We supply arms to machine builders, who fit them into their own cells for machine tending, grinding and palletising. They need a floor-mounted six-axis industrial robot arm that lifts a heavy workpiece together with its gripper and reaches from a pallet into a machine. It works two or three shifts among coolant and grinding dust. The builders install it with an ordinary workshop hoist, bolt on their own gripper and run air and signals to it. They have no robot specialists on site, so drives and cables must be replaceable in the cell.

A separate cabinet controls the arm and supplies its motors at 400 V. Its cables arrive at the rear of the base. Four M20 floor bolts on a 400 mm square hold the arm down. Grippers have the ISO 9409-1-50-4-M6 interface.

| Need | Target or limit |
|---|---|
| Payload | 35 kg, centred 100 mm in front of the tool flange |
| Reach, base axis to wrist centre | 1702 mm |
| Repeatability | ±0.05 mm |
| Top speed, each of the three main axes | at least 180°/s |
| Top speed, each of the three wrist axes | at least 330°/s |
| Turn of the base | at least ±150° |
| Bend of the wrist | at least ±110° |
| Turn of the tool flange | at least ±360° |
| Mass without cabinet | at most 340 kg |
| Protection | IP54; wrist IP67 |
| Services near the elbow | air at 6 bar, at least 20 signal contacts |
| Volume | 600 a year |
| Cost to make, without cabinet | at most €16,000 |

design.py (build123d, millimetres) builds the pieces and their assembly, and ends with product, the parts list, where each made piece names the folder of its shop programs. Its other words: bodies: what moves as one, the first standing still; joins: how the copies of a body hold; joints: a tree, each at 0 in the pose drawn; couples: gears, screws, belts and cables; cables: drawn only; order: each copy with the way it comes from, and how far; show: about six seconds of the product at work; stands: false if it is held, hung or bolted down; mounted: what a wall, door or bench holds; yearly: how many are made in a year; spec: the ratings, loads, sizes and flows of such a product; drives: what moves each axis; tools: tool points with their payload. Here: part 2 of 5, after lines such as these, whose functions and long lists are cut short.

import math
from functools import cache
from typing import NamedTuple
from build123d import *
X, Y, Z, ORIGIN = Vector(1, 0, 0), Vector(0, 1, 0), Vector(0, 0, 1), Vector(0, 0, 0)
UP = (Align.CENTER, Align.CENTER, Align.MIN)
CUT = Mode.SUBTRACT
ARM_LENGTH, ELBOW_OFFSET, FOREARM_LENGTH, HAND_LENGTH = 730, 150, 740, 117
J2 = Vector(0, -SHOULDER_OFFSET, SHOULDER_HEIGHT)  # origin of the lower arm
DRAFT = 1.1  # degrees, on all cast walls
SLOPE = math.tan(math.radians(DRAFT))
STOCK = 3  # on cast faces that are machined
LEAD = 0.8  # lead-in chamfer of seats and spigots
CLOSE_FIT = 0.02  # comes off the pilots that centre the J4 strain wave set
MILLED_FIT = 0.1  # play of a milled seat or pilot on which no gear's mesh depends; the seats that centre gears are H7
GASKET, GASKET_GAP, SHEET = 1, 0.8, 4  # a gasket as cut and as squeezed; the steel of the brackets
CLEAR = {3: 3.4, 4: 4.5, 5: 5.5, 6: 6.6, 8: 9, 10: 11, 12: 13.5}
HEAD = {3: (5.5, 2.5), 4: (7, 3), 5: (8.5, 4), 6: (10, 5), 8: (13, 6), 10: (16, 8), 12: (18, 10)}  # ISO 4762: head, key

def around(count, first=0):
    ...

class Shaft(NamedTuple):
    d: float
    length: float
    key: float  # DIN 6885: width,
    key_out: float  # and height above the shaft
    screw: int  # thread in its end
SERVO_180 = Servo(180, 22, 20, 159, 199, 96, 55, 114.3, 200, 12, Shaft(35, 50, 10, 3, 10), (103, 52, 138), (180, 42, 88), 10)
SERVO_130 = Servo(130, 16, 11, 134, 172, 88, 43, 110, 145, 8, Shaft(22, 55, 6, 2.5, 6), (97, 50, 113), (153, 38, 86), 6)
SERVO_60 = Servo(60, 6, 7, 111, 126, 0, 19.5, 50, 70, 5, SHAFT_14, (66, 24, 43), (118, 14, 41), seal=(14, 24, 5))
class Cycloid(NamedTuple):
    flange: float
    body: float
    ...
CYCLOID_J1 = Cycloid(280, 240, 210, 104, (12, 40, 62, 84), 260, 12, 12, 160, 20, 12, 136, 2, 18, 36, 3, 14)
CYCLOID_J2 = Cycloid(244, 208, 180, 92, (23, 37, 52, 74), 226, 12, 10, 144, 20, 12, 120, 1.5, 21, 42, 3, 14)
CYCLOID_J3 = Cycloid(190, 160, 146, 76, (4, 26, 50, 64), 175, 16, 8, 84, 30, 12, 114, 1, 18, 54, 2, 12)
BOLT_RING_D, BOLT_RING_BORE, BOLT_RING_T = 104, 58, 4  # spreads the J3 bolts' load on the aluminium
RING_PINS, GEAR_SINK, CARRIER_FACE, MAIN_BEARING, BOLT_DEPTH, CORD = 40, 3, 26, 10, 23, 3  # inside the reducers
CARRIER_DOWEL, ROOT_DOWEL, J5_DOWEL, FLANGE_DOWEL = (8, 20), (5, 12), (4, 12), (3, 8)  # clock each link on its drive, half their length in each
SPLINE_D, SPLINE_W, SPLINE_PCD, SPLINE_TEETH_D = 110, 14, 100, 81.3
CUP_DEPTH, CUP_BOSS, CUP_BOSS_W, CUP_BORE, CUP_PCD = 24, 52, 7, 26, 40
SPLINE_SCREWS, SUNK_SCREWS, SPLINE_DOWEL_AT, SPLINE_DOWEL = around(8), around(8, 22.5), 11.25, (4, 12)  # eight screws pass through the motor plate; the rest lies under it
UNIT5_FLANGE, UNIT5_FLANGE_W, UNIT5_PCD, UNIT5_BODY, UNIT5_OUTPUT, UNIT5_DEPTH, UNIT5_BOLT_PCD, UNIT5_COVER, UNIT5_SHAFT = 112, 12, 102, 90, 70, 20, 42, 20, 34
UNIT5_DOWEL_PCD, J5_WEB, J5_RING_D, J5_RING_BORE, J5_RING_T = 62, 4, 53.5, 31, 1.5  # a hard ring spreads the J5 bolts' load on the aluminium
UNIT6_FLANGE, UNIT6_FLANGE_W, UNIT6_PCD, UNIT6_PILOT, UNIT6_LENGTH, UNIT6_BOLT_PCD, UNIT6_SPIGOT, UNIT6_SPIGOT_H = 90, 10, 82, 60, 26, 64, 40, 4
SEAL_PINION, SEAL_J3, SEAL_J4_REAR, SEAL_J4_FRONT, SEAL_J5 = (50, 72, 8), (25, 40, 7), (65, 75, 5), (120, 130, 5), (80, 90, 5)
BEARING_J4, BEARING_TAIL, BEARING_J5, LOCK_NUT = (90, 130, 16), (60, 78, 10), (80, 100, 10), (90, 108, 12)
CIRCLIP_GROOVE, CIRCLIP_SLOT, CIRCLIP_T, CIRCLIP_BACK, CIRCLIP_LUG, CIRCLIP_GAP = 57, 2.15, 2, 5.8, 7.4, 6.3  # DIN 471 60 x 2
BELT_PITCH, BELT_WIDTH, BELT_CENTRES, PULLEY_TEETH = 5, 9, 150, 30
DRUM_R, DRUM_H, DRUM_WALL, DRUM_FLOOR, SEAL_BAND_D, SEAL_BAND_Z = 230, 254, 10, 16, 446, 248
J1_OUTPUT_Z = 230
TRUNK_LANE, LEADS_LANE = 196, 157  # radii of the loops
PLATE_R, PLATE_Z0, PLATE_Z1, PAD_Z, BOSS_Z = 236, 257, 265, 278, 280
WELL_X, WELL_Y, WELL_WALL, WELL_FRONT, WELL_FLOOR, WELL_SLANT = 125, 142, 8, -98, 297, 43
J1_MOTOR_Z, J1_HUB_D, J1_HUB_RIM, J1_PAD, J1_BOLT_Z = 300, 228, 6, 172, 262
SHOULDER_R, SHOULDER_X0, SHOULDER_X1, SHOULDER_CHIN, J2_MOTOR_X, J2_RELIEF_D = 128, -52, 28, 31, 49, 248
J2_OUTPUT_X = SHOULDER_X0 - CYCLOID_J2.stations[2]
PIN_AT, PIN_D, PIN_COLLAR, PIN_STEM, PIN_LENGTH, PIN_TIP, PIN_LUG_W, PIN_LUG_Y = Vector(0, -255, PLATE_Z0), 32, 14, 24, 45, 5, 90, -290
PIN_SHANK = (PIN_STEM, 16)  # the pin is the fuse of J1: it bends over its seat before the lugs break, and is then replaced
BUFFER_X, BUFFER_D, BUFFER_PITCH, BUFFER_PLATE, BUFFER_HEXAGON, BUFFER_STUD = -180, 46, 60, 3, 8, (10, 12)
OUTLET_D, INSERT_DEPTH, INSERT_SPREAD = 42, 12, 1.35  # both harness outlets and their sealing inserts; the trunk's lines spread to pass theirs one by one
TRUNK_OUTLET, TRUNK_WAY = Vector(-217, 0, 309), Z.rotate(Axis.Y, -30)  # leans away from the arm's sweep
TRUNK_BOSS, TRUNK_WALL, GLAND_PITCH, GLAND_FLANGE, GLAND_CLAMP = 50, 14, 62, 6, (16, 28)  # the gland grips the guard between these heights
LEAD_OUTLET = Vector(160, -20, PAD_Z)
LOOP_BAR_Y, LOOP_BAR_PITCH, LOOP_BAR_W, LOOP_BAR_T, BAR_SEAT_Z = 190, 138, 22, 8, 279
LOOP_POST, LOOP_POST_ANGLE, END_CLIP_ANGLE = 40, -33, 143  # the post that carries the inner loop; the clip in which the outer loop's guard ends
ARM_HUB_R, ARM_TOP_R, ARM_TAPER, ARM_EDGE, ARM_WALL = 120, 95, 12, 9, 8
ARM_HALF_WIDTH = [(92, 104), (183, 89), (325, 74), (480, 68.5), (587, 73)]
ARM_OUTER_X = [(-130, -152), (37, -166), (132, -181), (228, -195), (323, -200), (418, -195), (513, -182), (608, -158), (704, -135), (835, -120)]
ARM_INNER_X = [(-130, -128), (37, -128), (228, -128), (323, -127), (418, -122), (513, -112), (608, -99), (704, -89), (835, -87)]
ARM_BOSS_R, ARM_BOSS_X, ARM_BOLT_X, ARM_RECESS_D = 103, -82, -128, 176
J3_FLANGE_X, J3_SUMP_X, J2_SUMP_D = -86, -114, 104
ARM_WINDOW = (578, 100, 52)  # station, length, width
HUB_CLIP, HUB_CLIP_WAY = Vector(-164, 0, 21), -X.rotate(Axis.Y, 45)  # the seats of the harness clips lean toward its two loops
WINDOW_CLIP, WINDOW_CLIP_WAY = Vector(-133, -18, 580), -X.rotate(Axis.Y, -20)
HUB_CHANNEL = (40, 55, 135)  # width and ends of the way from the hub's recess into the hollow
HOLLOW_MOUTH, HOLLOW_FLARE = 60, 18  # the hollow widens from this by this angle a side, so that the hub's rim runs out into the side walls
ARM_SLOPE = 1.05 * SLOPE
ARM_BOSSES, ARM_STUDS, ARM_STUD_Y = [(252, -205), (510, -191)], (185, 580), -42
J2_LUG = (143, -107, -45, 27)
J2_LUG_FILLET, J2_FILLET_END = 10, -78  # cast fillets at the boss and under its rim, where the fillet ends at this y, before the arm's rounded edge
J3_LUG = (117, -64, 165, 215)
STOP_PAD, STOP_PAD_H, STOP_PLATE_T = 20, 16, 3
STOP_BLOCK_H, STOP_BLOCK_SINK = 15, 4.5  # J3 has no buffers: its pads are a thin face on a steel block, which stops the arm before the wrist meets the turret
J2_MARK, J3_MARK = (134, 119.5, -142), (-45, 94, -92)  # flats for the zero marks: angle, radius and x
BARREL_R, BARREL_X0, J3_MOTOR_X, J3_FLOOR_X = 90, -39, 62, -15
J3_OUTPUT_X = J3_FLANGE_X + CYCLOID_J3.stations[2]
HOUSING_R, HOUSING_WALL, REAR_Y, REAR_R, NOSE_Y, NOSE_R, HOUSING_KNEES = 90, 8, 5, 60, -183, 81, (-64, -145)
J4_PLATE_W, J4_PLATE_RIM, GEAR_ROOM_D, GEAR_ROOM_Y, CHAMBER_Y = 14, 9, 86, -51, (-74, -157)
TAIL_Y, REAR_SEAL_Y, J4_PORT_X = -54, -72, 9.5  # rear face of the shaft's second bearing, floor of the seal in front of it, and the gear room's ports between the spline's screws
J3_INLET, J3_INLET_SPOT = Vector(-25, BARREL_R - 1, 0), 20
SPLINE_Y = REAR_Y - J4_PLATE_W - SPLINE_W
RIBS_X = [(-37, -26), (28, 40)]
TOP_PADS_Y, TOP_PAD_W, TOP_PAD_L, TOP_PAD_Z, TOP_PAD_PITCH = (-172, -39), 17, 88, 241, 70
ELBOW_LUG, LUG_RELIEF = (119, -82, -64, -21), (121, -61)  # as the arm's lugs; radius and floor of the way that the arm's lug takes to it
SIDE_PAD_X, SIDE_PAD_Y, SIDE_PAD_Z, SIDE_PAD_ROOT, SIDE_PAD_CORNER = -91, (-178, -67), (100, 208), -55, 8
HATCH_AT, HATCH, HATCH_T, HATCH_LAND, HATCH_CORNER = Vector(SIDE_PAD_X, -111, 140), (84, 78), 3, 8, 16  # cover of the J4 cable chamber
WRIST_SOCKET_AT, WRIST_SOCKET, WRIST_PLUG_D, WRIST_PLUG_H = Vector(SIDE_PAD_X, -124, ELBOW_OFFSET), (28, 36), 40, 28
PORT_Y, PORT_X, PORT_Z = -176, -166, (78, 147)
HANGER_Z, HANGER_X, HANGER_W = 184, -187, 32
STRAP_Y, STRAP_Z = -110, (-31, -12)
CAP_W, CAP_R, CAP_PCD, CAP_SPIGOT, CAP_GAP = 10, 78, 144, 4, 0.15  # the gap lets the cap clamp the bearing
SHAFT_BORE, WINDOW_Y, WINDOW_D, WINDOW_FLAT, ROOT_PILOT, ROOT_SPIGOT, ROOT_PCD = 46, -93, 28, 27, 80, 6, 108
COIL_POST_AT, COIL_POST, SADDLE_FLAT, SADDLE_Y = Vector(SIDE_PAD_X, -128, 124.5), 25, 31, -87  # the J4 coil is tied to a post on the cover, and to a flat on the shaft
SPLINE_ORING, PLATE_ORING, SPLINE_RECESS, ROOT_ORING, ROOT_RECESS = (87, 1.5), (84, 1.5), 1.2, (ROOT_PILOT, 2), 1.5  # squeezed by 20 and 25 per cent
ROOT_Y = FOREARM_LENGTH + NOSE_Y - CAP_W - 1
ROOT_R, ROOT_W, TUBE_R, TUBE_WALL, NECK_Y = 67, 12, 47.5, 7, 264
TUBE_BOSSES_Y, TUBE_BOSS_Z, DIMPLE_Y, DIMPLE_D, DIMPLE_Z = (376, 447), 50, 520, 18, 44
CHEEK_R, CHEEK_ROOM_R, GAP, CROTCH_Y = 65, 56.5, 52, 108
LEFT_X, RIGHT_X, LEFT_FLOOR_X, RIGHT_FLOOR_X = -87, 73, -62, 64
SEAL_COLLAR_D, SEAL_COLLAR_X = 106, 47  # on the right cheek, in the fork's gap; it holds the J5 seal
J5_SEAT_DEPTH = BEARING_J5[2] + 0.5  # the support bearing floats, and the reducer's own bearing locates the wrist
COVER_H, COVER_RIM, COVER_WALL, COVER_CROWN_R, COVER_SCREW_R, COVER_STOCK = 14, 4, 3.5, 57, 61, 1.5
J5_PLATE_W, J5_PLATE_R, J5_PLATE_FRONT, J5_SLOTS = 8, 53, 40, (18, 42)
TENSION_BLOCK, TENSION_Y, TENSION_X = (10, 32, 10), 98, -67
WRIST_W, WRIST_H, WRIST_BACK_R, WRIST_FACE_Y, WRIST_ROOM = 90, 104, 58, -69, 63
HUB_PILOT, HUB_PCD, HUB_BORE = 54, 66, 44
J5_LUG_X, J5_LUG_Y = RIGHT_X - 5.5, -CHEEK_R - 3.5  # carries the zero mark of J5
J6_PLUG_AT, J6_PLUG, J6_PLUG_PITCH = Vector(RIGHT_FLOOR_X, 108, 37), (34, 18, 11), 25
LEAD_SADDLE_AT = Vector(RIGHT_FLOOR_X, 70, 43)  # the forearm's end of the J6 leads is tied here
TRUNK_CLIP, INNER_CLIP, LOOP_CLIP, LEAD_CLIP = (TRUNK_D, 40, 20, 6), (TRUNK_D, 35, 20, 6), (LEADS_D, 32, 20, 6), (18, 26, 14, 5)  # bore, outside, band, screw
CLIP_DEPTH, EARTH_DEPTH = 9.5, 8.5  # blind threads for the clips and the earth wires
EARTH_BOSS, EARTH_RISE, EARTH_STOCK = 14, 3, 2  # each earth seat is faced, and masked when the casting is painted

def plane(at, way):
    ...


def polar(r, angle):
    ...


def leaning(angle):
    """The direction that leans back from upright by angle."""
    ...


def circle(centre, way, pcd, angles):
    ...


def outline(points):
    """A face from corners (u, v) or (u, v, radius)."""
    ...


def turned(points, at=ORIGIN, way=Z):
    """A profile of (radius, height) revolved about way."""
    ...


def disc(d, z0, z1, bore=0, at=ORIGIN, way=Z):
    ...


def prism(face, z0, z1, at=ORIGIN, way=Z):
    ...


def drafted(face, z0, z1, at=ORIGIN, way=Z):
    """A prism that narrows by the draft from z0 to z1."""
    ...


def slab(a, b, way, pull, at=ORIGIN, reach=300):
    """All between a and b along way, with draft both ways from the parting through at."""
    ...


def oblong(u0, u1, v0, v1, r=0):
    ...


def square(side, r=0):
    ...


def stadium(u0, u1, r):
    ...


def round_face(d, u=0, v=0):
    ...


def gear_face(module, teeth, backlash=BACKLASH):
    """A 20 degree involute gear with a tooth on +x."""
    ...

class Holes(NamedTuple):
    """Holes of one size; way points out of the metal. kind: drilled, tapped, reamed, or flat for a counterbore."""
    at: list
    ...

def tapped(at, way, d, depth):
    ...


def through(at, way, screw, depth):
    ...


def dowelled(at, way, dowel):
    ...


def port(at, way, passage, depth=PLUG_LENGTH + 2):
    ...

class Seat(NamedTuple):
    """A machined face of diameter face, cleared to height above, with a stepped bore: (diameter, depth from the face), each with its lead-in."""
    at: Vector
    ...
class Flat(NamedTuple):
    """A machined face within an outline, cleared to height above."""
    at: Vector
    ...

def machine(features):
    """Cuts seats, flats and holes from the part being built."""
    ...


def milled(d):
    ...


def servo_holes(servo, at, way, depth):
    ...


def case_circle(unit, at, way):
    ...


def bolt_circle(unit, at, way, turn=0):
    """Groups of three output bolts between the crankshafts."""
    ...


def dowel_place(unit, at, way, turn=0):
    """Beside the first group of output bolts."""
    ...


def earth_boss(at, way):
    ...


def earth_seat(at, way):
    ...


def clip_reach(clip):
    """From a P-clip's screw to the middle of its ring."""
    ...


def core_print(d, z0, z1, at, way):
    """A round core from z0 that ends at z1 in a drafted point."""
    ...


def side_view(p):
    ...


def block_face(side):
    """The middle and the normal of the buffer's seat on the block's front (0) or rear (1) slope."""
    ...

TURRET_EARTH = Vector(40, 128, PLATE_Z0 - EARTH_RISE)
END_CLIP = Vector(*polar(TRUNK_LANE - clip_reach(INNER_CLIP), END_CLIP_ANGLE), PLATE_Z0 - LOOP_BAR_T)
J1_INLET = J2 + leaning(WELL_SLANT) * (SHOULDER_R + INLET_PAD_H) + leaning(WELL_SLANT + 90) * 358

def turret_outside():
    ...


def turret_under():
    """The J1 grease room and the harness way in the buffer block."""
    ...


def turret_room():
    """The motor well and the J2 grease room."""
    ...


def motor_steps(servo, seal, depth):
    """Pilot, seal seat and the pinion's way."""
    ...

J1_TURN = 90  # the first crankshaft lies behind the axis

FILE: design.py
TURRET = {
    "carrier seat": Seat(Z * (J1_OUTPUT_Z - J1_HUB_RIM), -Z, J1_HUB_D + 6, [(CYCLOID_J1.carrier, J1_HUB_RIM)]),
    "seal track": Flat(Z * PLATE_Z0, -Z, round_face(2 * PLATE_R + 8) - round_face(SEAL_BAND_D - 20)),
    "pin seat": Seat(PIN_AT, -Z, PIN_D + 14, [PIN_SHANK]),
    "J1 motor pad": Flat(Z * J1_MOTOR_Z, Z, square(J1_PAD + 2, 26)),
    "J1 motor seat": Seat(Z * J1_MOTOR_Z, Z, SERVO_180.pilot + 10, motor_steps(SERVO_180, SEAL_PINION, 30)),
    "case seat": Seat(J2 + X * SHOULDER_X0, -X, J2_RELIEF_D, [(CYCLOID_J2.body, CYCLOID_J2.stations[3] - CYCLOID_J2.stations[2] + 2)], 42),
    "J2 motor pad": Flat(J2 + X * J2_MOTOR_X, X, square(SERVO_180.frame + 8, SERVO_180.corner), 16),
    "J2 motor seat": Seat(J2 + X * J2_MOTOR_X, X, SERVO_180.pilot + 10, motor_steps(SERVO_180, SEAL_PINION, 37)),
    "bolt seats": Holes(bolt_circle(CYCLOID_J1, Z * J1_MOTOR_Z, Z, J1_TURN), Z, 20, J1_MOTOR_Z - J1_BOLT_Z, "flat"),
    "bolts": through(bolt_circle(CYCLOID_J1, Z * J1_BOLT_Z, Z, J1_TURN), Z, CYCLOID_J1.bolt, J1_BOLT_Z - J1_OUTPUT_Z + STOCK),
    "J1 motor screws": servo_holes(SERVO_180, Z * J1_MOTOR_Z, Z, 23),
    "J2 motor screws": servo_holes(SERVO_180, J2 + X * J2_MOTOR_X, X, 23),
    "case screws": tapped(case_circle(CYCLOID_J2, J2 + X * SHOULDER_X0, -X), -X, CYCLOID_J2.screw, 23),
    "pin stud": through([PIN_AT], -Z, 12, BOSS_Z - PLATE_Z0),
    "bar screws": through([Vector(s * LOOP_BAR_PITCH / 2, LOOP_BAR_Y, BAR_SEAT_Z) for s in (-1, 1)], Z, 8, BAR_SEAT_Z - PLATE_Z0),
    "screw spots": Holes([Vector(s * LOOP_BAR_PITCH / 2, LOOP_BAR_Y, BAR_SEAT_Z + 2) for s in (-1, 1)], Z, 20, 2, "flat"),
    "equipment screws": tapped([Vector(*polar(220, a), PAD_Z) for a in (7, 34)], Z, 8, 12),
    **earth_seat(TURRET_EARTH, -Z),
    "dowel": dowelled(dowel_place(CYCLOID_J1, Z * J1_OUTPUT_Z, Z, J1_TURN), -Z, CARRIER_DOWEL),
    "post screw": tapped([Vector(*polar(LEADS_LANE - clip_reach(LOOP_CLIP), LOOP_POST_ANGLE), PLATE_Z0)], -Z, 6, CLIP_DEPTH + 2),
    "clip screw": tapped([END_CLIP], -Z, 6, CLIP_DEPTH),
    "trunk outlet": Holes([TRUNK_OUTLET], TRUNK_WAY, OUTLET_D, TRUNK_WALL + 32, sink=OUTLET_D + 1),
    "gland screws": tapped([TRUNK_OUTLET + Y * s * GLAND_PITCH / 2 for s in (-1, 1)], TRUNK_WAY, 5, 12),
    "lead outlet": Holes([LEAD_OUTLET], Z, OUTLET_D, PAD_Z - PLATE_Z0 + 1, "flat"),
    "buffer screws": tapped([block_face(0)[0] + X * s * BUFFER_PITCH / 2 for s in (-1, 1)], block_face(0)[1], 6, 17),
    "buffer stud": tapped(block_face(1)[:1], block_face(1)[1], BUFFER_STUD[0], BUFFER_STUD[1] + 3),
    "J1 grease inlet": port(J1_INLET, leaning(WELL_SLANT), 95),
    "J2 grease outlet": port(J2 + Vector(-7, 0, SHOULDER_R + 14), Z, 52),
}


def make_turret():
    with BuildPart() as turret:
        add(turret_outside())
        add([turret_room(), *turret_under()], mode=CUT)
        machine(TURRET)
    return turret.part


PIN_STUD, PIN_STUD_LENGTH, PIN_THREAD, SLEEVE_BORE = 12, BOSS_Z - PLATE_Z0 + 12, 14, PIN_STEM - 1
SHANK_R, SHANK_TOP = (PIN_SHANK[0] - MILLED_FIT) / 2, PIN_SHANK[1] - 0.5
STOP_PIN = [(PIN_STUD / 2 - 1, PIN_STUD_LENGTH), (PIN_STUD / 2, PIN_STUD_LENGTH - 1), (PIN_STUD / 2, SHANK_TOP), (SHANK_R - LEAD, SHANK_TOP), (SHANK_R, SHANK_TOP - LEAD), (SHANK_R, 0),
            (PIN_D / 2 - 0.5, 0), (PIN_D / 2, -0.5), (PIN_D / 2, -PIN_COLLAR), (PIN_STEM / 2, -PIN_COLLAR), (PIN_STEM / 2, 1 - PIN_LENGTH), (PIN_STEM / 2 - 1, -PIN_LENGTH),
            (5, -PIN_LENGTH), (5, -PIN_LENGTH - PIN_TIP)]


def make_stop_pin():
    with BuildPart() as pin:
        add(turned([(0, PIN_STUD_LENGTH), *STOP_PIN, (0, -PIN_LENGTH - PIN_TIP)]))
    return pin.part


def make_stop_sleeve():
    with BuildPart() as sleeve:
        Cylinder(PIN_D / 2, PIN_LENGTH - PIN_COLLAR, align=UP)
        Hole(SLEEVE_BORE / 2)
    return sleeve.part


STOP_PAD_SCREWS = [Vector(s * 4, s * 4, 0) for s in (-1, 1)]


def stop_plate_face():
    with BuildSketch() as face:
        RectangleRounded(STOP_PAD, STOP_PAD, 2)
        with Locations(*STOP_PAD_SCREWS):
            Circle(CLEAR[4] / 2, mode=CUT)
    return face.sketch


def make_stop_pad_plate():  # the screws clamp this plate, and their heads lie 12 under the pad's face
    with BuildPart() as plate:
        extrude(stop_plate_face(), STOP_PLATE_T)
    return plate.part


def make_pad(high):  # polyurethane of 95 Shore A
    with BuildPart() as pad:
        with BuildSketch():
            RectangleRounded(STOP_PAD, STOP_PAD, 2)
            with Locations(*STOP_PAD_SCREWS):
                Circle(HEAD[4][0] / 2 + 0.25, mode=CUT)
        extrude(amount=high, taper=DRAFT / 2)
    return pad.part


def make_stop_pad():
    return make_pad(STOP_PAD_H)


STOP_FACE_H = STOP_PLATE_T + STOP_PAD_H - STOP_BLOCK_H
STOP_BLOCK = {"screw seats": Holes([p + Z * STOP_BLOCK_H for p in STOP_PAD_SCREWS], Z, HEAD[4][0] + 0.5, STOP_BLOCK_SINK, "flat"),
              "screws": through([p + Z * (STOP_BLOCK_H - STOP_BLOCK_SINK) for p in STOP_PAD_SCREWS], Z, 4, STOP_BLOCK_H - STOP_BLOCK_SINK)}


def make_stop_block():
    with BuildPart() as block:
        Box(STOP_PAD, STOP_PAD, STOP_BLOCK_H, align=UP)
        machine(STOP_BLOCK)
    return block.part


def make_stop_face():  # its whole thickness is 2.1 degrees of J3
    return make_pad(STOP_FACE_H)


BAR_CLIP = Y * (TRUNK_LANE - clip_reach(INNER_CLIP) - LOOP_BAR_Y)
LOOP_BAR = [tapped([X * s * LOOP_BAR_PITCH / 2 for s in (-1, 1)], -Z, 8, LOOP_BAR_T + 3), tapped([BAR_CLIP], -Z, 6, LOOP_BAR_T + 2)]


def loop_bar_face():
    with BuildSketch() as face:
        add([stadium(-LOOP_BAR_PITCH / 2, LOOP_BAR_PITCH / 2, LOOP_BAR_W / 2), oblong(-12, 12, BAR_CLIP.Y - 12, 0, 4)])
    return face.sketch


def make_loop_bar():  # carries the moving end of the J1 cable loop
    with BuildPart() as bar:
        extrude(loop_bar_face(), LOOP_BAR_T)
        machine(LOOP_BAR)
    return bar.part


# ================================================================ lower arm
def bow(rows, shift=0, y=0):
    return Edge.make_spline([(x + shift, y, t) for t, x in rows], parameters=[t for t, _ in rows])


def outer_face(station, y):
    """The plane that touches the arm's outer face."""
    curve = bow(ARM_OUTER_X, abs(y) * ARM_SLOPE, y)
    at = min((curve @ (k / 400) for k in range(401)), key=lambda p: abs(p.Z - station))
    along = curve.tangent_at(at)
    return plane(at, Vector(-1, math.copysign(ARM_SLOPE, y) * bool(y), along.X / along.Z).normalized())


def arm_half(wall, edge, within):
    """The half behind the parting: the waisted side outline cut to the bowed front outline."""
    low, top = ARM_HUB_R - wall, ARM_TOP_R - wall
    start, end = Vector(polar(low, ARM_TAPER)), Vector(polar(top, -ARM_TAPER)) + Y * ARM_LENGTH
    side = Wire([Edge.make_three_point_arc((0, -low), polar(low, -45), start),
                 Edge.make_spline([start, *((w - wall, t) for t, w in ARM_HALF_WIDTH), end], [Vector(polar(1, 90 + ARM_TAPER)), Vector(polar(1, 90 - ARM_TAPER))]),
                 Edge.make_three_point_arc(end, Vector(polar(top, 45)) + Y * ARM_LENGTH, (0, ARM_LENGTH + top)), Edge.make_line((0, ARM_LENGTH + top), (0, -low))])
    fronts = []
    for y in (0, ARM_HUB_R + 5):
        outer, inner = bow(ARM_OUTER_X, wall + y * ARM_SLOPE, y), bow(ARM_INNER_X, -wall - y * ARM_SLOPE, y)
        fronts.append(Wire([outer, Edge.make_line(outer @ 1, inner @ 1), inner, Edge.make_line(inner @ 0, outer @ 0)]))
    half = (prism(Face(side) & within, -220, -60, way=X) & Solid.make_loft(fronts, True)).solid()
    return half.fillet(edge, [e for e in half.edges() if e.center().Y > 1 and e.bounding_box().size.Z > 60])


def whole(half):
    return half.fuse(half.mirror(Plane.XZ))


def lug_ends(lug, centre):
    """The two end faces of a stop lug, a pad's height behind the pads' radial faces; each plane stands in the middle of its pad."""
    r, x, a0, a1 = lug
    for a, side in ((a0, -90), (a1, 90)):
        way = leaning(a + side)
        yield Plane(centre + leaning(a) * (r - STOP_PAD / 2) + X * (x - STOP_PAD / 2) - way * (STOP_PAD_H + STOP_PLATE_T), x_dir=X, z_dir=way)


def lug_face(lug, centre, root):
    """root: how far the lug reaches in from its rim."""
    r, _, a0, a1 = lug
    rim = [end.origin + leaning(a) * STOP_PAD / 2 for end, a in zip(lug_ends(lug, centre), (a0, a1))]
    crest = centre + leaning((a0 + a1) / 2) * math.hypot(r, STOP_PAD_H + STOP_PLATE_T)
    with BuildSketch() as face:
        with BuildLine():
            ThreePointArc(*map(side_view, (rim[0], crest, rim[1])))
            Polyline(*map(side_view, (rim[1], rim[1] - leaning(a1) * root, rim[0] - leaning(a0) * root, rim[0])))
        make_face()
    return face.face()


def pad_planes():
    return [*lug_ends(J2_LUG, ORIGIN), *lug_ends(J3_LUG, Z * ARM_LENGTH)]


def mark_flat(mark, centre):
    angle, r, x = mark
    return centre + leaning(angle) * r + X * x, leaning(angle)


def clamp_boss(station, x, cast_to):
    """For the user's hose clamps."""
    return prism(Pos(0, station) * stadium(-36, 36, 10), cast_to - 1, x + 16, way=X) & slab(cast_to, 0, X, Y)


def hub_ramp():
    return prism(oblong(-clip_reach(INNER_CLIP) - 9, 6, -10, 10, 4), -60, 0, HUB_CLIP, HUB_CLIP_WAY) & prism(square(200), -200, ARM_BOLT_X - 1, way=X)


@cache
def arm_outside():
    top = Z * ARM_LENGTH
    j2_lug = prism(lug_face(J2_LUG, ORIGIN, 70), -140, J2_LUG[1] + 5, way=X) & slab(-150, J2_LUG[1], X, Y)
    with BuildPart() as arm:
        add(whole(arm_half(0, ARM_EDGE, oblong(-1, 200, -200, 900))))
        add(disc(2 * ARM_BOSS_R, -140, ARM_BOSS_X + 10, way=X) & slab(-150, ARM_BOSS_X + STOCK + 1, X, Y))
        add(disc(2 * ARM_TOP_R - 1, -108, J3_FLANGE_X + 10, at=top, way=X) & slab(-150, J3_FLANGE_X + STOCK + 1, X, Y))
        add(j2_lug.split(plane(Y * J2_FILLET_END, Y)))
        fillet([e for e in arm.edges(Select.NEW) if math.hypot(*side_view(e.center())) > J2_LUG[0] or e.center().X > ARM_INNER_X[0][1]], J2_LUG_FILLET)
        add(j2_lug)
        add(prism(lug_face(J3_LUG, top, 32), -110, J3_LUG[1] + 5, way=X) & slab(-150, J3_LUG[1], X, Y))
        add([clamp_boss(station, x, x - STOCK) for station, x in ARM_BOSSES])
        add([disc(18, -168, -150, at=Z * -103, way=X) & slab(-163, 0, X, Y), hub_ramp()])
        add([prism(square(80), 0, 5, *mark_flat(*mark)) for mark in ((J2_MARK, ORIGIN), (J3_MARK, top))], mode=CUT)
    return arm.part


ARM_CLIPS = [(HUB_CLIP - Y * clip_reach(INNER_CLIP), HUB_CLIP_WAY), (WINDOW_CLIP, WINDOW_CLIP_WAY)]
ARM_EARTH = Vector(ARM_BOLT_X - STOCK - EARTH_RISE, 36, 0)


@cache
def arm_room():
    """The hollow for the harness from the hub's recess to the upper window, and the two reducer seats as cast."""
    station, length, width = ARM_WINDOW
    top, start, end = Z * ARM_LENGTH, ARM_RECESS_D / 2 - 20, station + length / 2 + 6
    flare = (end - start) * math.tan(math.radians(HOLLOW_FLARE))
    with BuildPart() as room:
        add(whole(arm_half(ARM_WALL, 4, outline([(-1, start), (HOLLOW_MOUTH / 2, start), (HOLLOW_MOUTH / 2 + flare, end), (-1, end)]))))
        add(core_print(ARM_RECESS_D, -ARM_BOLT_X + STOCK, 205, ORIGIN, -X))
        add(prism(Pos(0, station) * Rot(0, 0, 90) * stadium((width - length) / 2, (length - width) / 2, width / 2), -220, -140, way=X) & slab(-215, 0, X, Y))
        add(core_print(CYCLOID_J2.carrier - 2 * STOCK, J2_OUTPUT_X + STOCK, ARM_BOSS_X + 35, ORIGIN, X))
        add(disc(J2_SUMP_D, J2_OUTPUT_X - STOCK, ARM_BOSS_X, way=X))
        add([disc(CYCLOID_J3.carrier + 6, J3_SUMP_X, J3_FLANGE_X + 5, at=top, way=X), core_print(2 * ARM_TOP_R - 4, J3_FLANGE_X + 2, J3_FLANGE_X + 40, top, X)])
        add(prism(oblong(-HUB_CHANNEL[0] / 2, HUB_CHANNEL[0] / 2, *HUB_CHANNEL[1:], 8), ARM_BOLT_X - STOCK - 10, ARM_BOLT_X, way=X))
        add([hub_ramp(), disc(20, -40, 0, at=WINDOW_CLIP, way=WINDOW_CLIP_WAY), earth_boss(ARM_EARTH, -X)], mode=CUT)
    return room.part


ARM = {
    "carrier seat": Seat(X * ARM_BOSS_X, X, 2 * ARM_BOSS_R + 6, [(milled(CYCLOID_J2.carrier), ARM_BOSS_X - J2_OUTPUT_X)]),
    "case seat": Seat(Vector(J3_FLANGE_X, 0, ARM_LENGTH), X, 2 * ARM_TOP_R + 3, [(milled(CYCLOID_J3.body), CYCLOID_J3.stations[3] - CYCLOID_J3.stations[2] + 1)], 24),
    **{f"clamp pad {k + 1}": Flat(Vector(x, 0, station), -X, stadium(-36, 36, 11)) for k, (station, x) in enumerate(ARM_BOSSES)},
    "bolt seats": Holes(bolt_circle(CYCLOID_J2, X * (ARM_BOLT_X - STOCK), -X, -90), -X, 20, STOCK, "flat"),
    "bolts": through(bolt_circle(CYCLOID_J2, X * ARM_BOLT_X, -X, -90), -X, CYCLOID_J2.bolt, J2_OUTPUT_X - ARM_BOLT_X + STOCK),
    "case screws": tapped(case_circle(CYCLOID_J3, Vector(J3_FLANGE_X, 0, ARM_LENGTH), X), X, CYCLOID_J3.screw, 18),
    **{f"pad screws {k + 1}": tapped([p.from_local_coords(q) for q in STOP_PAD_SCREWS], p.z_dir, 4, 10.5) for k, p in enumerate(pad_planes())},
    **{f"clamp screws {k + 1}": tapped([Vector(x, y, station) for y in (-34, 34)], -X, 6, 20) for k, (station, x) in enumerate(ARM_BOSSES)},
    **{f"stud {k + 1}": tapped([p.origin], p.z_dir, 8, 11) for k, p in enumerate(outer_face(t, ARM_STUD_Y) for t in ARM_STUDS)},
    **{f"clip screw {k + 1}": tapped([at], way, 6, CLIP_DEPTH) for k, (at, way) in enumerate(ARM_CLIPS)},
    **earth_seat(ARM_EARTH, -X),
    "dowel": dowelled(dowel_place(CYCLOID_J2, X * J2_OUTPUT_X, -X, -90), X, CARRIER_DOWEL),
    "J2 grease inlet": port(Vector(ARM_BOLT_X - STOCK, 0, -36), -X, 32),
    "J3 grease outlet": port(outer_face(ARM_LENGTH, 0).origin, -X, 22),
}


def make_lower_arm():
    with BuildPart() as arm:
        add(arm_outside())
        add(arm_room(), mode=CUT)
        machine(ARM)
    return arm.part


# ================================================================ elbow housing
BORE_LINE = Z * ELBOW_OFFSET


def rib_face():
    front, low = (NOSE_Y + 2, ELBOW_OFFSET - NOSE_R + 6), (-BARREL_R + 3, -16)
    return Face(Wire([Edge.make_three_point_arc(front, (-128, 42), low), Edge.make_line(low, (-60, 0)), Edge.make_line((-60, 0), (-60, 100)),
                      Edge.make_line((-60, 100), (front[0], 100)), Edge.make_line((front[0], 100), front)]))


def two_way(face, x0, x1):
    """A prism along x with draft both ways from the parting."""
    return drafted(face, 0, x0, way=X).fuse(drafted(face, 0, x1, way=X))


@cache
def elbow_outside():
    x0, x1 = BARREL_X0 - STOCK, J3_MOTOR_X + STOCK
    rear, nose = REAR_Y + STOCK + 0.5, NOSE_Y - STOCK - 0.5
    with BuildPart() as elbow:
        add(turned([(0, rear + 1), (REAR_R - 2, rear + 1), (HOUSING_R, HOUSING_KNEES[0], 90), (HOUSING_R, HOUSING_KNEES[1], 70), (NOSE_R - 1.1, nose - 1), (0, nose - 1)], BORE_LINE, Y)
            & slab(nose, rear, Y, X))
        add(turned([(0, x0), (BARREL_R + 0.5 + x0 * SLOPE, x0, 6), (BARREL_R + 0.5, 0), (BARREL_R + 0.5 - x1 * SLOPE, x1, 7), (0, x1)], way=X))
        add(two_way(outline([(-84, 20), (-20, 20), (-20, 100), (-108, 100), (-104, 60)]), RIBS_X[0][0] + 1, RIBS_X[1][1] - 1))  # neck
        for a, b in RIBS_X:
            rib = prism(rib_face(), a, b, way=X)
            add(rib.fillet(0.45 * (b - a), rib.edges().filter_by(GeomType.CIRCLE)))
        for y in TOP_PADS_Y:
            add(prism(Pos(0, y) * stadium((TOP_PAD_W - TOP_PAD_L) / 2, (TOP_PAD_L - TOP_PAD_W) / 2, TOP_PAD_W / 2), ELBOW_OFFSET + 50, TOP_PAD_Z + 5)
                & slab(y - TOP_PAD_W / 2 + 0.1, y + TOP_PAD_W / 2 - 0.1, Y, X) & slab(0, TOP_PAD_Z + STOCK, Z, X))
        add(drafted(oblong(SIDE_PAD_Y[0] - 1, SIDE_PAD_Y[1] + 1, SIDE_PAD_Z[0] - 1, SIDE_PAD_Z[1] + 1, SIDE_PAD_CORNER), SIDE_PAD_ROOT, SIDE_PAD_X - 2, way=X))
        (r, x, a0, a1), (way, floor) = ELBOW_LUG, LUG_RELIEF
        add(drafted(outline([side_view(leaning(a) * q) for a, q in ((a0, 85), (a0, r), ((a0 + a1) / 2, r + 9), (a1 + 1, r), (a1 + 1, 85))]), RIBS_X[0][0] + 4, x, way=X))
        add(drafted(outline([side_view(leaning(a) * q) for a, q in ((a1 + 30, 85), (a1 + 30, way + 2), (a1 + 15, way + 2), (a1, way + 2), (a1, 85))]), x - 12, floor, way=X), mode=CUT)
        add(prism(oblong(STRAP_Y, -70, STRAP_Z[0] - 10, STRAP_Z[0] + 10, 3), -15, 15, way=X))
    return elbow.part


def motor_pocket():
    """Between the J3 motor and the bolts of the reducer."""
    r, floor, face = SERVO_130.pilot / 2 - STOCK, J3_FLOOR_X + STOCK, J3_MOTOR_X + STOCK
    return turned([(0, floor), (r - 1.5, floor, 4), (r, face), (r - 1, face + 40), (0, face + 40)], way=X)


@cache
def elbow_room():
    """The gear room and the cable chamber of J4."""
    spline, gear, seal, shoulder = SPLINE_D / 2 - STOCK, GEAR_ROOM_D / 2 - STOCK, SEAL_J4_REAR[0] / 2 - 1, BEARING_J4[1] / 2 - 9
    wide = HOUSING_R - HOUSING_WALL
    with BuildPart() as room:
        add(turned([(0, REAR_Y + 42), (spline, REAR_Y + 40), (spline, SPLINE_Y + STOCK), (gear, SPLINE_Y + STOCK), (gear, GEAR_ROOM_Y + STOCK), (seal, GEAR_ROOM_Y + STOCK),
                    (seal, CHAMBER_Y[0]), (wide, CHAMBER_Y[0], 14), (wide, CHAMBER_Y[1], 22), (shoulder, CHAMBER_Y[1]), (shoulder, NOSE_Y - 40), (0, NOSE_Y - 42)], BORE_LINE, Y))
    return room.part


PORT_SCREWS = [Vector(SIDE_PAD_X, PORT_Y + 14, z) for z in (112, 138)]
HANGER_SCREWS = [Vector(SIDE_PAD_X, WRIST_SOCKET_AT.Y + s * 9, HANGER_Z - SHEET + 14) for s in (-1, 1)]
HATCH_SCREWS = [Vector(u * (HATCH[0] / 2 - 6.5), v * (HATCH[1] / 2 - 6.5), 0) for u in (-1, 1) for v in (-1, 1)]
HATCH_WINDOW = oblong(HATCH_LAND - HATCH[0] / 2, HATCH[0] / 2 - HATCH_LAND, HATCH_LAND - HATCH[1] / 2, HATCH[1] / 2 - HATCH_LAND, HATCH_CORNER)
STRAP_SCREWS = [Vector(s * 8, STRAP_Y, STRAP_Z[0]) for s in (-1, 1)]
SPLINE_AT = BORE_LINE + Y * SPLINE_Y

ELBOW = {
    "bearing seat": Seat(BORE_LINE + Y * NOSE_Y, -Y, 2 * NOSE_R + 6, [(BEARING_J4[1], BEARING_J4[2] + CAP_SPIGOT), (BEARING_J4[1] - 12, CHAMBER_Y[1] - NOSE_Y + 1)]),
    "spline seat": Seat(BORE_LINE + Y * REAR_Y, Y, 2 * REAR_R + 1, [(SPLINE_D, REAR_Y - SPLINE_Y), (GEAR_ROOM_D, REAR_Y - GEAR_ROOM_Y)], 20),
    "tail seat": Seat(BORE_LINE + Y * GEAR_ROOM_Y, Y, GEAR_ROOM_D, [(BEARING_TAIL[1], GEAR_ROOM_Y - TAIL_Y + BEARING_TAIL[2] + 1), (SEAL_J4_REAR[1], GEAR_ROOM_Y - REAR_SEAL_Y),
                      (SEAL_J4_REAR[0] + 3, GEAR_ROOM_Y - CHAMBER_Y[0] + 1)], 1),
    "ring recess": Flat(BORE_LINE + Y * (SPLINE_Y - SPLINE_RECESS), Y, round_face(SPLINE_ORING[0] + 2 * SPLINE_ORING[1] + 0.6)),
    "carrier seat": Seat(X * BARREL_X0, -X, CYCLOID_J3.flange + 4, [(CYCLOID_J3.carrier, J3_OUTPUT_X - BARREL_X0)], 50),
    "motor seat": Seat(X * J3_MOTOR_X, X, 2 * BARREL_R + 2, [(SERVO_130.pilot, 8), (SERVO_130.pilot - 3, J3_MOTOR_X - J3_FLOOR_X),
                       (SEAL_J3[1], J3_MOTOR_X - J3_FLOOR_X + SEAL_J3[2] + 0.5), (SEAL_J3[0] + 5, J3_MOTOR_X - J3_OUTPUT_X + 4)]),
    "side pad": Flat(X * SIDE_PAD_X, -X, square(600)),
    "top pads": Flat(Z * TOP_PAD_Z, Z, square(600)),
    "window": Flat(HATCH_AT + X * 25, -X, HATCH_WINDOW, 26),
    "cover screws": tapped([plane(HATCH_AT, -X).from_local_coords(p) for p in HATCH_SCREWS], -X, 4, 7.5),
    "dowel": dowelled(dowel_place(CYCLOID_J3, X * J3_OUTPUT_X, X), -X, CARRIER_DOWEL),
    "bolts": through(bolt_circle(CYCLOID_J3, X * J3_FLOOR_X, X), X, CYCLOID_J3.bolt, J3_FLOOR_X - J3_OUTPUT_X + STOCK),
    "motor screws": servo_holes(SERVO_130, X * J3_MOTOR_X, X, 21),
    "cap screws": tapped(circle(BORE_LINE + Y * NOSE_Y, -Y, CAP_PCD, around(12, 15)), -Y, 5, 13),
    "spline screws": tapped(circle(SPLINE_AT, Y, SPLINE_PCD, SPLINE_SCREWS), Y, 5, 14),
    "sunk spline screws": tapped(circle(SPLINE_AT, Y, SPLINE_PCD, SUNK_SCREWS), Y, 5, 13),
    "spline dowel": dowelled(circle(SPLINE_AT, Y, SPLINE_PCD, [SPLINE_DOWEL_AT]), Y, SPLINE_DOWEL),
    "equipment screws": tapped([Vector(s * TOP_PAD_PITCH / 2, y, TOP_PAD_Z) for s in (-1, 1) for y in TOP_PADS_Y], Z, 8, 10),
    "bracket screws": tapped(PORT_SCREWS + HANGER_SCREWS, -X, 5, 10),
    "earth screw": tapped([Vector(SIDE_PAD_X, -163, 195)], -X, 4, EARTH_DEPTH),
    "strap screws": tapped(STRAP_SCREWS, -Y, 4, 10),
    "inlet spot": Holes([J3_INLET + Y * 2], Y, J3_INLET_SPOT, 2, "flat"),
    "J3 grease inlet": port(J3_INLET, Y, 47),
    "J3 grease way": Holes([Vector(J3_OUTPUT_X, 48, 0)], -X, 6, 11),
    "J4 grease inlet": port(Vector(J4_PORT_X, TOP_PADS_Y[1], TOP_PAD_Z), Z, 54),
    "J4 grease outlet": port(Vector(-J4_PORT_X, TOP_PADS_Y[1], TOP_PAD_Z), Z, 54),
    "J4 bearing port": port(Vector(0, TOP_PADS_Y[0], TOP_PAD_Z), Z, 28),  # over the grease groove of the outer ring
}


def make_elbow_housing():
    with BuildPart() as elbow:
        add(elbow_outside())
        add([elbow_room(), motor_pocket()], mode=CUT)
        machine(ELBOW)
    return elbow.part


HATCH_SOCKET = plane(HATCH_AT, -X).to_local_coords(WRIST_SOCKET_AT)
HATCH_HOLES = through([p + Z * HATCH_T for p in (*HATCH_SCREWS, plane(HATCH_AT, -X).to_local_coords(COIL_POST_AT))], Z, 4, HATCH_T)._replace(sink=9)


def chamber_cover_face():
    with BuildSketch() as face:
        RectangleRounded(*HATCH, 6)
        with Locations(HATCH_SOCKET):
            Circle(WRIST_SOCKET[0] / 2 + 0.25, mode=CUT)
    return face.sketch


def make_chamber_cover():  # the J4 coil is laid, inspected and changed through its window; the lower arm passes close over its screws
    with BuildPart() as cover:
        extrude(chamber_cover_face(), HATCH_T)
        machine([HATCH_HOLES])
    return cover.part


def make_chamber_gasket():
    with BuildPart() as gasket:
        with BuildSketch():
            RectangleRounded(*HATCH, 6)
            add(HATCH_WINDOW, mode=CUT)
            with Locations(*HATCH_SCREWS):
                Circle(CLEAR[4] / 2, mode=CUT)
        extrude(amount=GASKET)
    return gasket.part


# ================================================================ forearm and wrist
def lozenge(y, x0, x1, half, r):
    """A section across the forearm, with draft from the level parting."""
    lean = 1.3 * half * SLOPE
    return (plane(Y * y, -Y) * outline([(x0, 0), (x0 + lean, -half, r), (x1 - lean, -half, r), (x1, 0), (x1 - lean, half, r), (x0 + lean, half, r)])).outer_wire()


def neck(wall):
    r = TUBE_R + 1 - wall
    wide = lozenge(BELT_CENTRES + 12, LEFT_X + 3 + 4.5 * wall, RIGHT_X - 3 - wall, CHEEK_R - 1.5 - wall, 24 - wall)
    return Solid.make_loft([wide, lozenge(NECK_Y, -r, r, r, r - 3)], True).fuse(
        Solid.make_loft([lozenge(NECK_Y, -r, r, r, r - 3), lozenge(NECK_Y + 14, 3 - r, r - 3, r - 3, r - 6)], True))


def crotch(wall):
    """All that lies behind the fork's gap, seen from the side."""
    y, half = CROTCH_Y + wall, CHEEK_R + 1 - wall
    return outline([(y, 0), (y + half * SLOPE * 1.2, -half, 26 - wall), (400, -half), (400, half), (y + half * SLOPE * 1.2, half, 26 - wall)])


def cheek_face(r):
    return stadium(0, BELT_CENTRES, r)


def motor_window():
    return Pos(BELT_CENTRES, 0) * square(SERVO_60.frame + 6, 6)


FOREARM_EARTH = Vector(RIGHT_FLOOR_X + EARTH_RISE, 104, -42)


@cache
def forearm_outside():
    lean = (CHEEK_R + 5) * SLOPE
    gap = outline([(-GAP, 0), (-GAP - lean, -CHEEK_R - 5), (GAP + lean, -CHEEK_R - 5), (GAP, 0), (GAP + lean, CHEEK_R + 5), (-GAP - lean, CHEEK_R + 5)])
    flange = ROOT_Y - ROOT_W
    with BuildPart() as forearm:
        add(prism(cheek_face(CHEEK_R), LEFT_X - 5, RIGHT_X + 5, way=X) & slab(LEFT_X - STOCK, RIGHT_X + STOCK, X, Z))
        add(prism(gap, -BELT_CENTRES, 100, way=-Y) - prism(crotch(0), -100, 100, way=X), mode=CUT)
        add(disc(SEAL_COLLAR_D, SEAL_COLLAR_X - 1, RIGHT_FLOOR_X, way=X) & slab(SEAL_COLLAR_X, RIGHT_X, X, Z))
        fillet(forearm.edges(Select.NEW), 2)
        add(neck(0))
        add(disc(2 * TUBE_R, NECK_Y - 4, ROOT_Y, way=Y))
        add(disc(2 * ROOT_R, flange - 5, ROOT_Y + 12, way=Y) & slab(flange - STOCK, ROOT_Y + ROOT_SPIGOT + STOCK, Y, Z))
        add(turned([(0, 0), (TUBE_R - 0.5, 0), (TUBE_R + 3, STOCK + 0.5), (0, STOCK + 0.5)], Y * (flange - STOCK - 1.5), Y))  # the cut behind the flange runs out on this cone
        for y in TUBE_BOSSES_Y:  # for the user's hose clamps
            add(drafted(Pos(0, y) * stadium(-28, 28, 10), 15, TUBE_BOSS_Z))
        add(prism(oblong(-CHEEK_R - 4, -CHEEK_R + 5, -12, 12, 3), RIGHT_X - 12, RIGHT_X + 1, way=X) & slab(J5_LUG_Y, 0, Y, Z) & slab(J5_LUG_X - 6, J5_LUG_X + 6, X, Z))
        add(drafted(round_face(18, LEFT_FLOOR_X - 8, BELT_CENTRES), CHEEK_R - 3, CHEEK_R + 2.5))
        add(drafted(round_face(DIMPLE_D, 0, DIMPLE_Y), TUBE_R + 1, DIMPLE_Z), mode=CUT)
    return forearm.part


@cache
def forearm_room():
    """The tube's bore, the J5 motor's room, the two cheek rooms and their bores as cast."""
    bore = TUBE_R - TUBE_WALL
    with BuildPart() as room:
        add(prism(cheek_face(CHEEK_ROOM_R - 2.5), LEFT_X - 35, LEFT_FLOOR_X - STOCK, way=X) & slab(LEFT_X - 30, 0, X, Z))
        add(prism(cheek_face(CHEEK_ROOM_R), RIGHT_FLOOR_X, RIGHT_X + 35, way=X) & slab(0, RIGHT_X + 30, X, Z))
        add(prism(cheek_face(CHEEK_ROOM_R), LEFT_FLOOR_X + 9, RIGHT_FLOOR_X + 1, way=X) & prism(crotch(TUBE_WALL), -100, 100, way=X))
        add(neck(TUBE_WALL))
        add(turned([(0, NECK_Y - 4), (bore, NECK_Y - 4), (bore, ROOT_Y - 45), (ROOT_PILOT / 2 - 7, ROOT_Y - 20), (ROOT_PILOT / 2 - 7, ROOT_Y + 45), (0, ROOT_Y + 47)], way=Y))
        add(prism(motor_window(), LEFT_FLOOR_X - 5, LEFT_FLOOR_X + 12, way=X))
        add(disc(UNIT5_BODY - 2 * STOCK, LEFT_FLOOR_X - 5, RIGHT_FLOOR_X + 1, way=X))
        add(earth_boss(FOREARM_EARTH, X), mode=CUT)
    return room.part


def cover_screws(x):
    ends = [Vector(x, *polar(COVER_SCREW_R, a)) + Y * BELT_CENTRES * (abs(a) < 90) for a in (-48, 48, -132, 132)]
    return ends + [Vector(x, BELT_CENTRES / 2, s * COVER_SCREW_R) for s in (-1, 1)]


J5_PLATE_SCREWS = [Vector(LEFT_FLOOR_X, BELT_CENTRES + u * J5_SLOTS[0], v * J5_SLOTS[1]) for u in (-1, 1) for v in (-1, 1)]
TENSION_SCREWS = [Vector(LEFT_FLOOR_X, TENSION_Y, s * 10) for s in (-1, 1)]
FOREARM = {
    "left rim": Flat(X * LEFT_X, -X, cheek_face(CHEEK_R + 6)),
    "right rim": Flat(X * RIGHT_X, X, cheek_face(CHEEK_R + 6)),
    "belt room": Flat(X * LEFT_FLOOR_X, -X, cheek_face(CHEEK_ROOM_R), 30),
    "reducer seat": Seat(X * LEFT_FLOOR_X, -X, UNIT5_BODY + 10, [(UNIT5_BODY, -GAP - LEFT_FLOOR_X + 1)]),
    "bearing seat": Seat(X * RIGHT_FLOOR_X, X, BEARING_J5[1] + 4, [(BEARING_J5[1], J5_SEAT_DEPTH), (SEAL_J5[1], RIGHT_FLOOR_X - SEAL_COLLAR_X + 1)]),
    "spigot end": Seat(Y * (ROOT_Y + ROOT_SPIGOT), Y, 2 * ROOT_R + 6),
    "root face": Flat(Y * ROOT_Y, Y, round_face(2 * ROOT_R + 6) - round_face(ROOT_PILOT - MILLED_FIT), ROOT_SPIGOT + 1),
    "screw face": Flat(Y * (ROOT_Y - ROOT_W), -Y, round_face(2 * ROOT_R + 6) - round_face(2 * TUBE_R + 1), STOCK + 1),
    "root screws": through(circle(Y * ROOT_Y, Y, ROOT_PCD, around(12, 15)), Y, 6, ROOT_W),
    "dowel": dowelled([Vector(ROOT_PCD / 2, ROOT_Y, 0)], Y, ROOT_DOWEL),
    "left cover screws": tapped(cover_screws(LEFT_X), -X, 4, 9),
    "right cover screws": tapped(cover_screws(RIGHT_X), X, 4, 9),
    "reducer screws": tapped(circle(X * LEFT_FLOOR_X, -X, UNIT5_PCD, around(12, 15)), -X, 4, 12),
    "plate screws": tapped(J5_PLATE_SCREWS, -X, 5, 11),
    "block screws": tapped(TENSION_SCREWS, -X, 4, 12),
    **earth_seat(FOREARM_EARTH, X),
    "plug screws": tapped([J6_PLUG_AT + Z * s * J6_PLUG_PITCH / 2 for s in (-1, 1)], X, 3, 7),
    "saddle screw": tapped([LEAD_SADDLE_AT], X, 4, 7.5),
    "clamp screws": tapped([Vector(s * 28, y, TUBE_BOSS_Z) for s in (-1, 1) for y in TUBE_BOSSES_Y], Z, 6, 8),
    "leak test port": port(X * (LEFT_FLOOR_X - 3) + leaning(-30) * CHEEK_R, leaning(-30), 14, 12),
}


def make_forearm():
    with BuildPart() as forearm:
        add(forearm_outside())
        add(forearm_room(), mode=CUT)
        machine(FOREARM)
    return forearm.part


def cover_face(r):
    return stadium(-BELT_CENTRES / 2, BELT_CENTRES / 2, r)


@cache
def cover_blank():
    with BuildPart() as cover:
        extrude(Pos(0, 0, -COVER_STOCK) * cover_face(CHEEK_R), COVER_RIM + COVER_STOCK, taper=2)
        extrude(Pos(0, 0, COVER_RIM) * cover_face(COVER_CROWN_R), COVER_H - COVER_RIM, taper=3)
        fillet(cover.edges().group_by(Axis.Z)[-1], 9)
        with BuildPart(mode=CUT) as hollow:
            extrude(Pos(0, 0, -COVER_STOCK) * cover_face(COVER_CROWN_R - COVER_WALL), COVER_H - COVER_WALL + COVER_STOCK, taper=3)
            fillet(hollow.edges().group_by(Axis.Z)[-1], 6)
    return cover.part


COVER_SCREWS = [Vector(p.Y - BELT_CENTRES / 2, p.Z, 0) for p in cover_screws(0)]
COVER = {"rim": Flat(ORIGIN, -Z, cover_face(CHEEK_R + 4)), "screws": through(COVER_SCREWS, -Z, 4, COVER_RIM)}


def make_wrist_cover():
    with BuildPart() as cover:
        add(cover_blank())
        machine(COVER)
    return cover.part


def make_cover_gasket():
    with BuildPart() as gasket:
        with BuildSketch():
            add(cover_face(CHEEK_R))
            add(cover_face(CHEEK_ROOM_R), mode=CUT)
            with Locations(*COVER_SCREWS):
                Circle(CLEAR[4] / 2, mode=CUT)
        extrude(amount=GASKET)
    return gasket.part


@cache
def wrist_outside():
    half, front = WRIST_H / 2, WRIST_FACE_Y - STOCK - 2
    knee = -math.sqrt(WRIST_BACK_R ** 2 - half ** 2)
    with BuildPart() as wrist:
        with BuildSketch(plane(X * -(WRIST_W / 2 + 5), X)):
            with BuildLine():
                ThreePointArc((knee, half), (WRIST_BACK_R, 0), (knee, -half))
                Polyline((knee, -half), (front, -half), (front, half), (knee, half))
            make_face()
        extrude(amount=WRIST_W + 10, dir=X)
        add(slab(-WRIST_W / 2 - 2.5, WRIST_W / 2 + 2.5, X, Z) & slab(WRIST_FACE_Y - STOCK, 100, Y, Z), mode=Mode.INTERSECT)
        chamfer([e for e in wrist.edges().group_by(Axis.Z)[0] + wrist.edges().group_by(Axis.Z)[-1] if abs(e.center().X) > WRIST_W / 2 and e.geom_type == GeomType.LINE], 6)
    return wrist.part


@cache
def wrist_room():
    """The J6 motor's room and the support hub's bore as cast."""
    with BuildPart() as room:
        add(prism(square(WRIST_ROOM, 5), WRIST_FACE_Y - 10, 39, way=Y))
        add(core_print(HUB_PILOT - 2 * STOCK, 0, WRIST_W / 2 + 25, ORIGIN, X))
    return room.part


J5_OUTPUT_X = LEFT_FLOOR_X + UNIT5_DEPTH
J5_BOLT_X = J5_OUTPUT_X + J5_WEB
J6_DOWELS, J6_DOWEL = around(2, 75), (4, 16)  # a round dowel and a diamond pin centre the J6 drive, and its reducer shuts them in
WRIST = {
    "left side": Flat(X * -WRIST_W / 2, -X, square(200)),
    "right side": Flat(X * WRIST_W / 2, X, square(200)),
    "front": Flat(Y * WRIST_FACE_Y, -Y, square(200)),
    "output seat": Seat(X * -WRIST_W / 2, -X, UNIT5_OUTPUT + 10, [(UNIT5_OUTPUT, J5_OUTPUT_X + WRIST_W / 2)]),
    "hub seat": Seat(X * WRIST_W / 2, X, HUB_PILOT + 10, [(HUB_PILOT, WRIST_W / 2 - J5_BOLT_X)]),
    "bolts": through(circle(X * J5_OUTPUT_X, -X, UNIT5_BOLT_PCD, around(12, 15)), -X, 6, J5_BOLT_X - J5_OUTPUT_X),
    "output dowel": dowelled(circle(X * J5_OUTPUT_X, -X, UNIT5_DOWEL_PCD, [0]), -X, J5_DOWEL),
    "hub screws": tapped(circle(X * WRIST_W / 2, X, HUB_PCD, around(6)), X, 4, 9),
    "reducer screws": tapped(circle(Y * WRIST_FACE_Y, -Y, UNIT6_PCD, around(12)), -Y, 4, 12),
    "dowels": Holes(circle(Y * WRIST_FACE_Y, -Y, UNIT6_PCD, J6_DOWELS), -Y, J6_DOWEL[0], 8, "reamed"),
}


def make_wrist_body():
    with BuildPart() as wrist:
        add(wrist_outside())
        add(wrist_room(), mode=CUT)
        machine(WRIST)
    return wrist.part


# ================================================================ transmission pieces
class Pinion(NamedTuple):
    """z = 0 is the end of the motor's shaft; the teeth end at -reach."""
    unit: Cycloid
    shaft: Shaft
    hub: float
    journal: tuple  # the seal's diameter, and where it ends
    neck: float
    reach: float
    sink: float  # counterbore for the end screw
    cone: float = 0  # room for the hob to run out

    @property
    def top(self):
        return self.shaft.length - 6

    @property
    def face(self):
        return self.unit.width + 2

    @property
    def tip(self):
        return self.unit.module * (self.unit.pinion + 2)

    def profile(self):
        hub, journal, end = self.hub / 2, self.journal[0] / 2, -self.journal[1]
        step = [(hub, -6), (hub - 1, -7), (journal, -7)] if journal < hub else []
        lead = [(journal, end + self.cone + 3), (journal - 1.1, end + self.cone), (journal - 1.1 - self.cone, end)][:3 if self.cone else 2]
        return [(hub - 0.5, self.top), (hub, self.top - 0.5), *step, *lead, (self.neck / 2, end), (self.neck / 2, self.face - self.reach),
                (self.tip / 2, self.face - self.reach), (self.tip / 2, 0.5 - self.reach), (self.tip / 2 - 0.5, -self.reach)]


def gear_end(unit):
    return GEAR_SINK + unit.width + 1


PINION_J1 = Pinion(CYCLOID_J1, SERVO_180.shaft, SEAL_PINION[0], (SEAL_PINION[0], 5), 30, J1_MOTOR_Z - SERVO_180.shaft.length - J1_OUTPUT_Z + gear_end(CYCLOID_J1), 0, 4)
PINION_J2 = Pinion(CYCLOID_J2, SERVO_180.shaft, SEAL_PINION[0], (SEAL_PINION[0], 6), 27, J2_MOTOR_X - SERVO_180.shaft.length - J2_OUTPUT_X - GEAR_SINK + 1, 11)
PINION_J3 = Pinion(CYCLOID_J3, SERVO_130.shaft, 35, (SEAL_J3[0], 33), 15, J3_MOTOR_X - SERVO_130.shaft.length - J3_OUTPUT_X + gear_end(CYCLOID_J3), 0)
KEY_ROOM, KEY_RUN_OUT = 0.3, 4


def undercut(shaft):
    """Radius of the groove at the bore's floor in which the keyway's tool and the grinding wheel run out."""
    return round(math.hypot(shaft.d / 2 + shaft.key_out + KEY_ROOM, shaft.key / 2) + 0.2, 1)


def keyway(shaft, z0, z1):
    return prism(oblong(0, shaft.d / 2 + shaft.key_out + KEY_ROOM, -shaft.key / 2, shaft.key / 2), z0, z1)


def make_pinion(p):
    bore, hole = p.shaft.d / 2, CLEAR[p.shaft.screw] / 2
    head = [(HEAD[p.shaft.screw][0] / 2 + 0.5, z - p.reach) for z in (0, p.sink)] if p.sink else []
    with BuildPart() as pinion:
        add(turned([*p.profile(), *head, (hole, p.sink - p.reach), (hole, 0), (undercut(p.shaft), 0), (undercut(p.shaft), KEY_RUN_OUT), (bore, KEY_RUN_OUT),
                    (bore, p.top - LEAD), (bore + LEAD, p.top)]))
        add(keyway(p.shaft, KEY_RUN_OUT, p.top), mode=CUT)
        add(prism(round_face(p.tip + 4) - gear_face(p.unit.module, p.unit.pinion), -p.reach, p.face - p.reach), mode=CUT)
    return pinion.part


def make_j1_pinion():
    return make_pinion(PINION_J1)


def make_j2_pinion():
    return make_pinion(PINION_J2)


def make_j3_pinion():
    return make_pinion(PINION_J3)


def bolt_ring_face(d, bore, bolts, screw):
    with BuildSketch() as face:
        Circle(d / 2)
        Circle(bore / 2, mode=CUT)
        with Locations(*bolts):
            Circle(CLEAR[screw] / 2, mode=CUT)
    return face.sketch


J3_RING = (BOLT_RING_D, BOLT_RING_BORE, bolt_circle(CYCLOID_J3, ORIGIN, Z), CYCLOID_J3.bolt)
J5_RING = (J5_RING_D, J5_RING_BORE, circle(ORIGIN, Z, UNIT5_BOLT_PCD, around(12, 15)), 6)


def make_j3_bolt_ring():  # a washer for all six heads; it carries no shear
    with BuildPart() as ring:
        extrude(bolt_ring_face(*J3_RING), BOLT_RING_T)
    return ring.part


def make_j5_bolt_ring():
    with BuildPart() as ring:
        extrude(bolt_ring_face(*J5_RING), J5_RING_T)
    return ring.part


# J4 shaft: z runs forward from the face that the flexspline is screwed to
SHAFT_Y = SPLINE_Y - CUP_DEPTH
SHAFT_END = SHAFT_Y - ROOT_Y + FOREARM_LENGTH
SHAFT_SHOULDER = SHAFT_Y - NOSE_Y - CAP_SPIGOT
SHAFT_SEAT = SHAFT_SHOULDER - BEARING_J4[2]
SHAFT_THREAD, SHAFT_PITCH, SHAFT_FLOOR, SHAFT_SPIGOT = SHAFT_SEAT - LOCK_NUT[2] - 2, 2, 22, 4
# The tail runs in a second bearing, 17 from the flexspline's face at its far side, so that the cup stays within 0.015 of its axis under the payload and 0.03 at full acceleration.
TAIL_SEAT, TAIL_SHOULDER = SHAFT_Y - TAIL_Y, SHAFT_Y - TAIL_Y + BEARING_TAIL[2]
SHAFT_OUTSIDE = [(CUP_BORE / 2 - LEAD, -SHAFT_SPIGOT), ((CUP_BORE - CLOSE_FIT) / 2, LEAD - SHAFT_SPIGOT), ((CUP_BORE - CLOSE_FIT) / 2, 0), (BEARING_TAIL[0] / 2 - LEAD, 0),
                 (BEARING_TAIL[0] / 2, LEAD), (BEARING_TAIL[0] / 2, TAIL_SHOULDER), (SEAL_J4_REAR[0] / 2 - LEAD, TAIL_SHOULDER), (SEAL_J4_REAR[0] / 2, TAIL_SHOULDER + 2),
                 (SEAL_J4_REAR[0] / 2, SHAFT_THREAD - 10), (BEARING_J4[0] / 2 - 1.5, SHAFT_THREAD), (BEARING_J4[0] / 2, SHAFT_THREAD + 1.5), (BEARING_J4[0] / 2, SHAFT_SHOULDER),
                 (BEARING_J4[0] / 2 + 5, SHAFT_SHOULDER), (BEARING_J4[0] / 2 + 5, SHAFT_END - CAP_W), (SEAL_J4_FRONT[0] / 2, SHAFT_END - CAP_W),
                 (SEAL_J4_FRONT[0] / 2, SHAFT_END - 1), (SEAL_J4_FRONT[0] / 2 - 0.5, SHAFT_END)]
ROOT_GROOVE_R = ROOT_PILOT / 2 + 1.3 * ROOT_ORING[1]
SHAFT_INSIDE = [(ROOT_GROOVE_R, SHAFT_END), (ROOT_GROOVE_R, SHAFT_END - ROOT_RECESS), (ROOT_PILOT / 2 + 0.3, SHAFT_END - ROOT_RECESS), (ROOT_PILOT / 2, SHAFT_END - ROOT_RECESS - 0.5),
                (ROOT_PILOT / 2, SHAFT_END - ROOT_SPIGOT - 1), (ROOT_PILOT / 2 - 7, SHAFT_END - ROOT_SPIGOT - 1), (SHAFT_BORE / 2, SHAFT_THREAD), (SHAFT_BORE / 2, SHAFT_FLOOR)]
SHAFT_RELIEF = (BEARING_J4[0] - 3, SHAFT_SEAT - 3, SHAFT_SEAT + 1)
SHAFT_GROOVE = (CIRCLIP_GROOVE, TAIL_SEAT - CIRCLIP_SLOT, TAIL_SEAT)
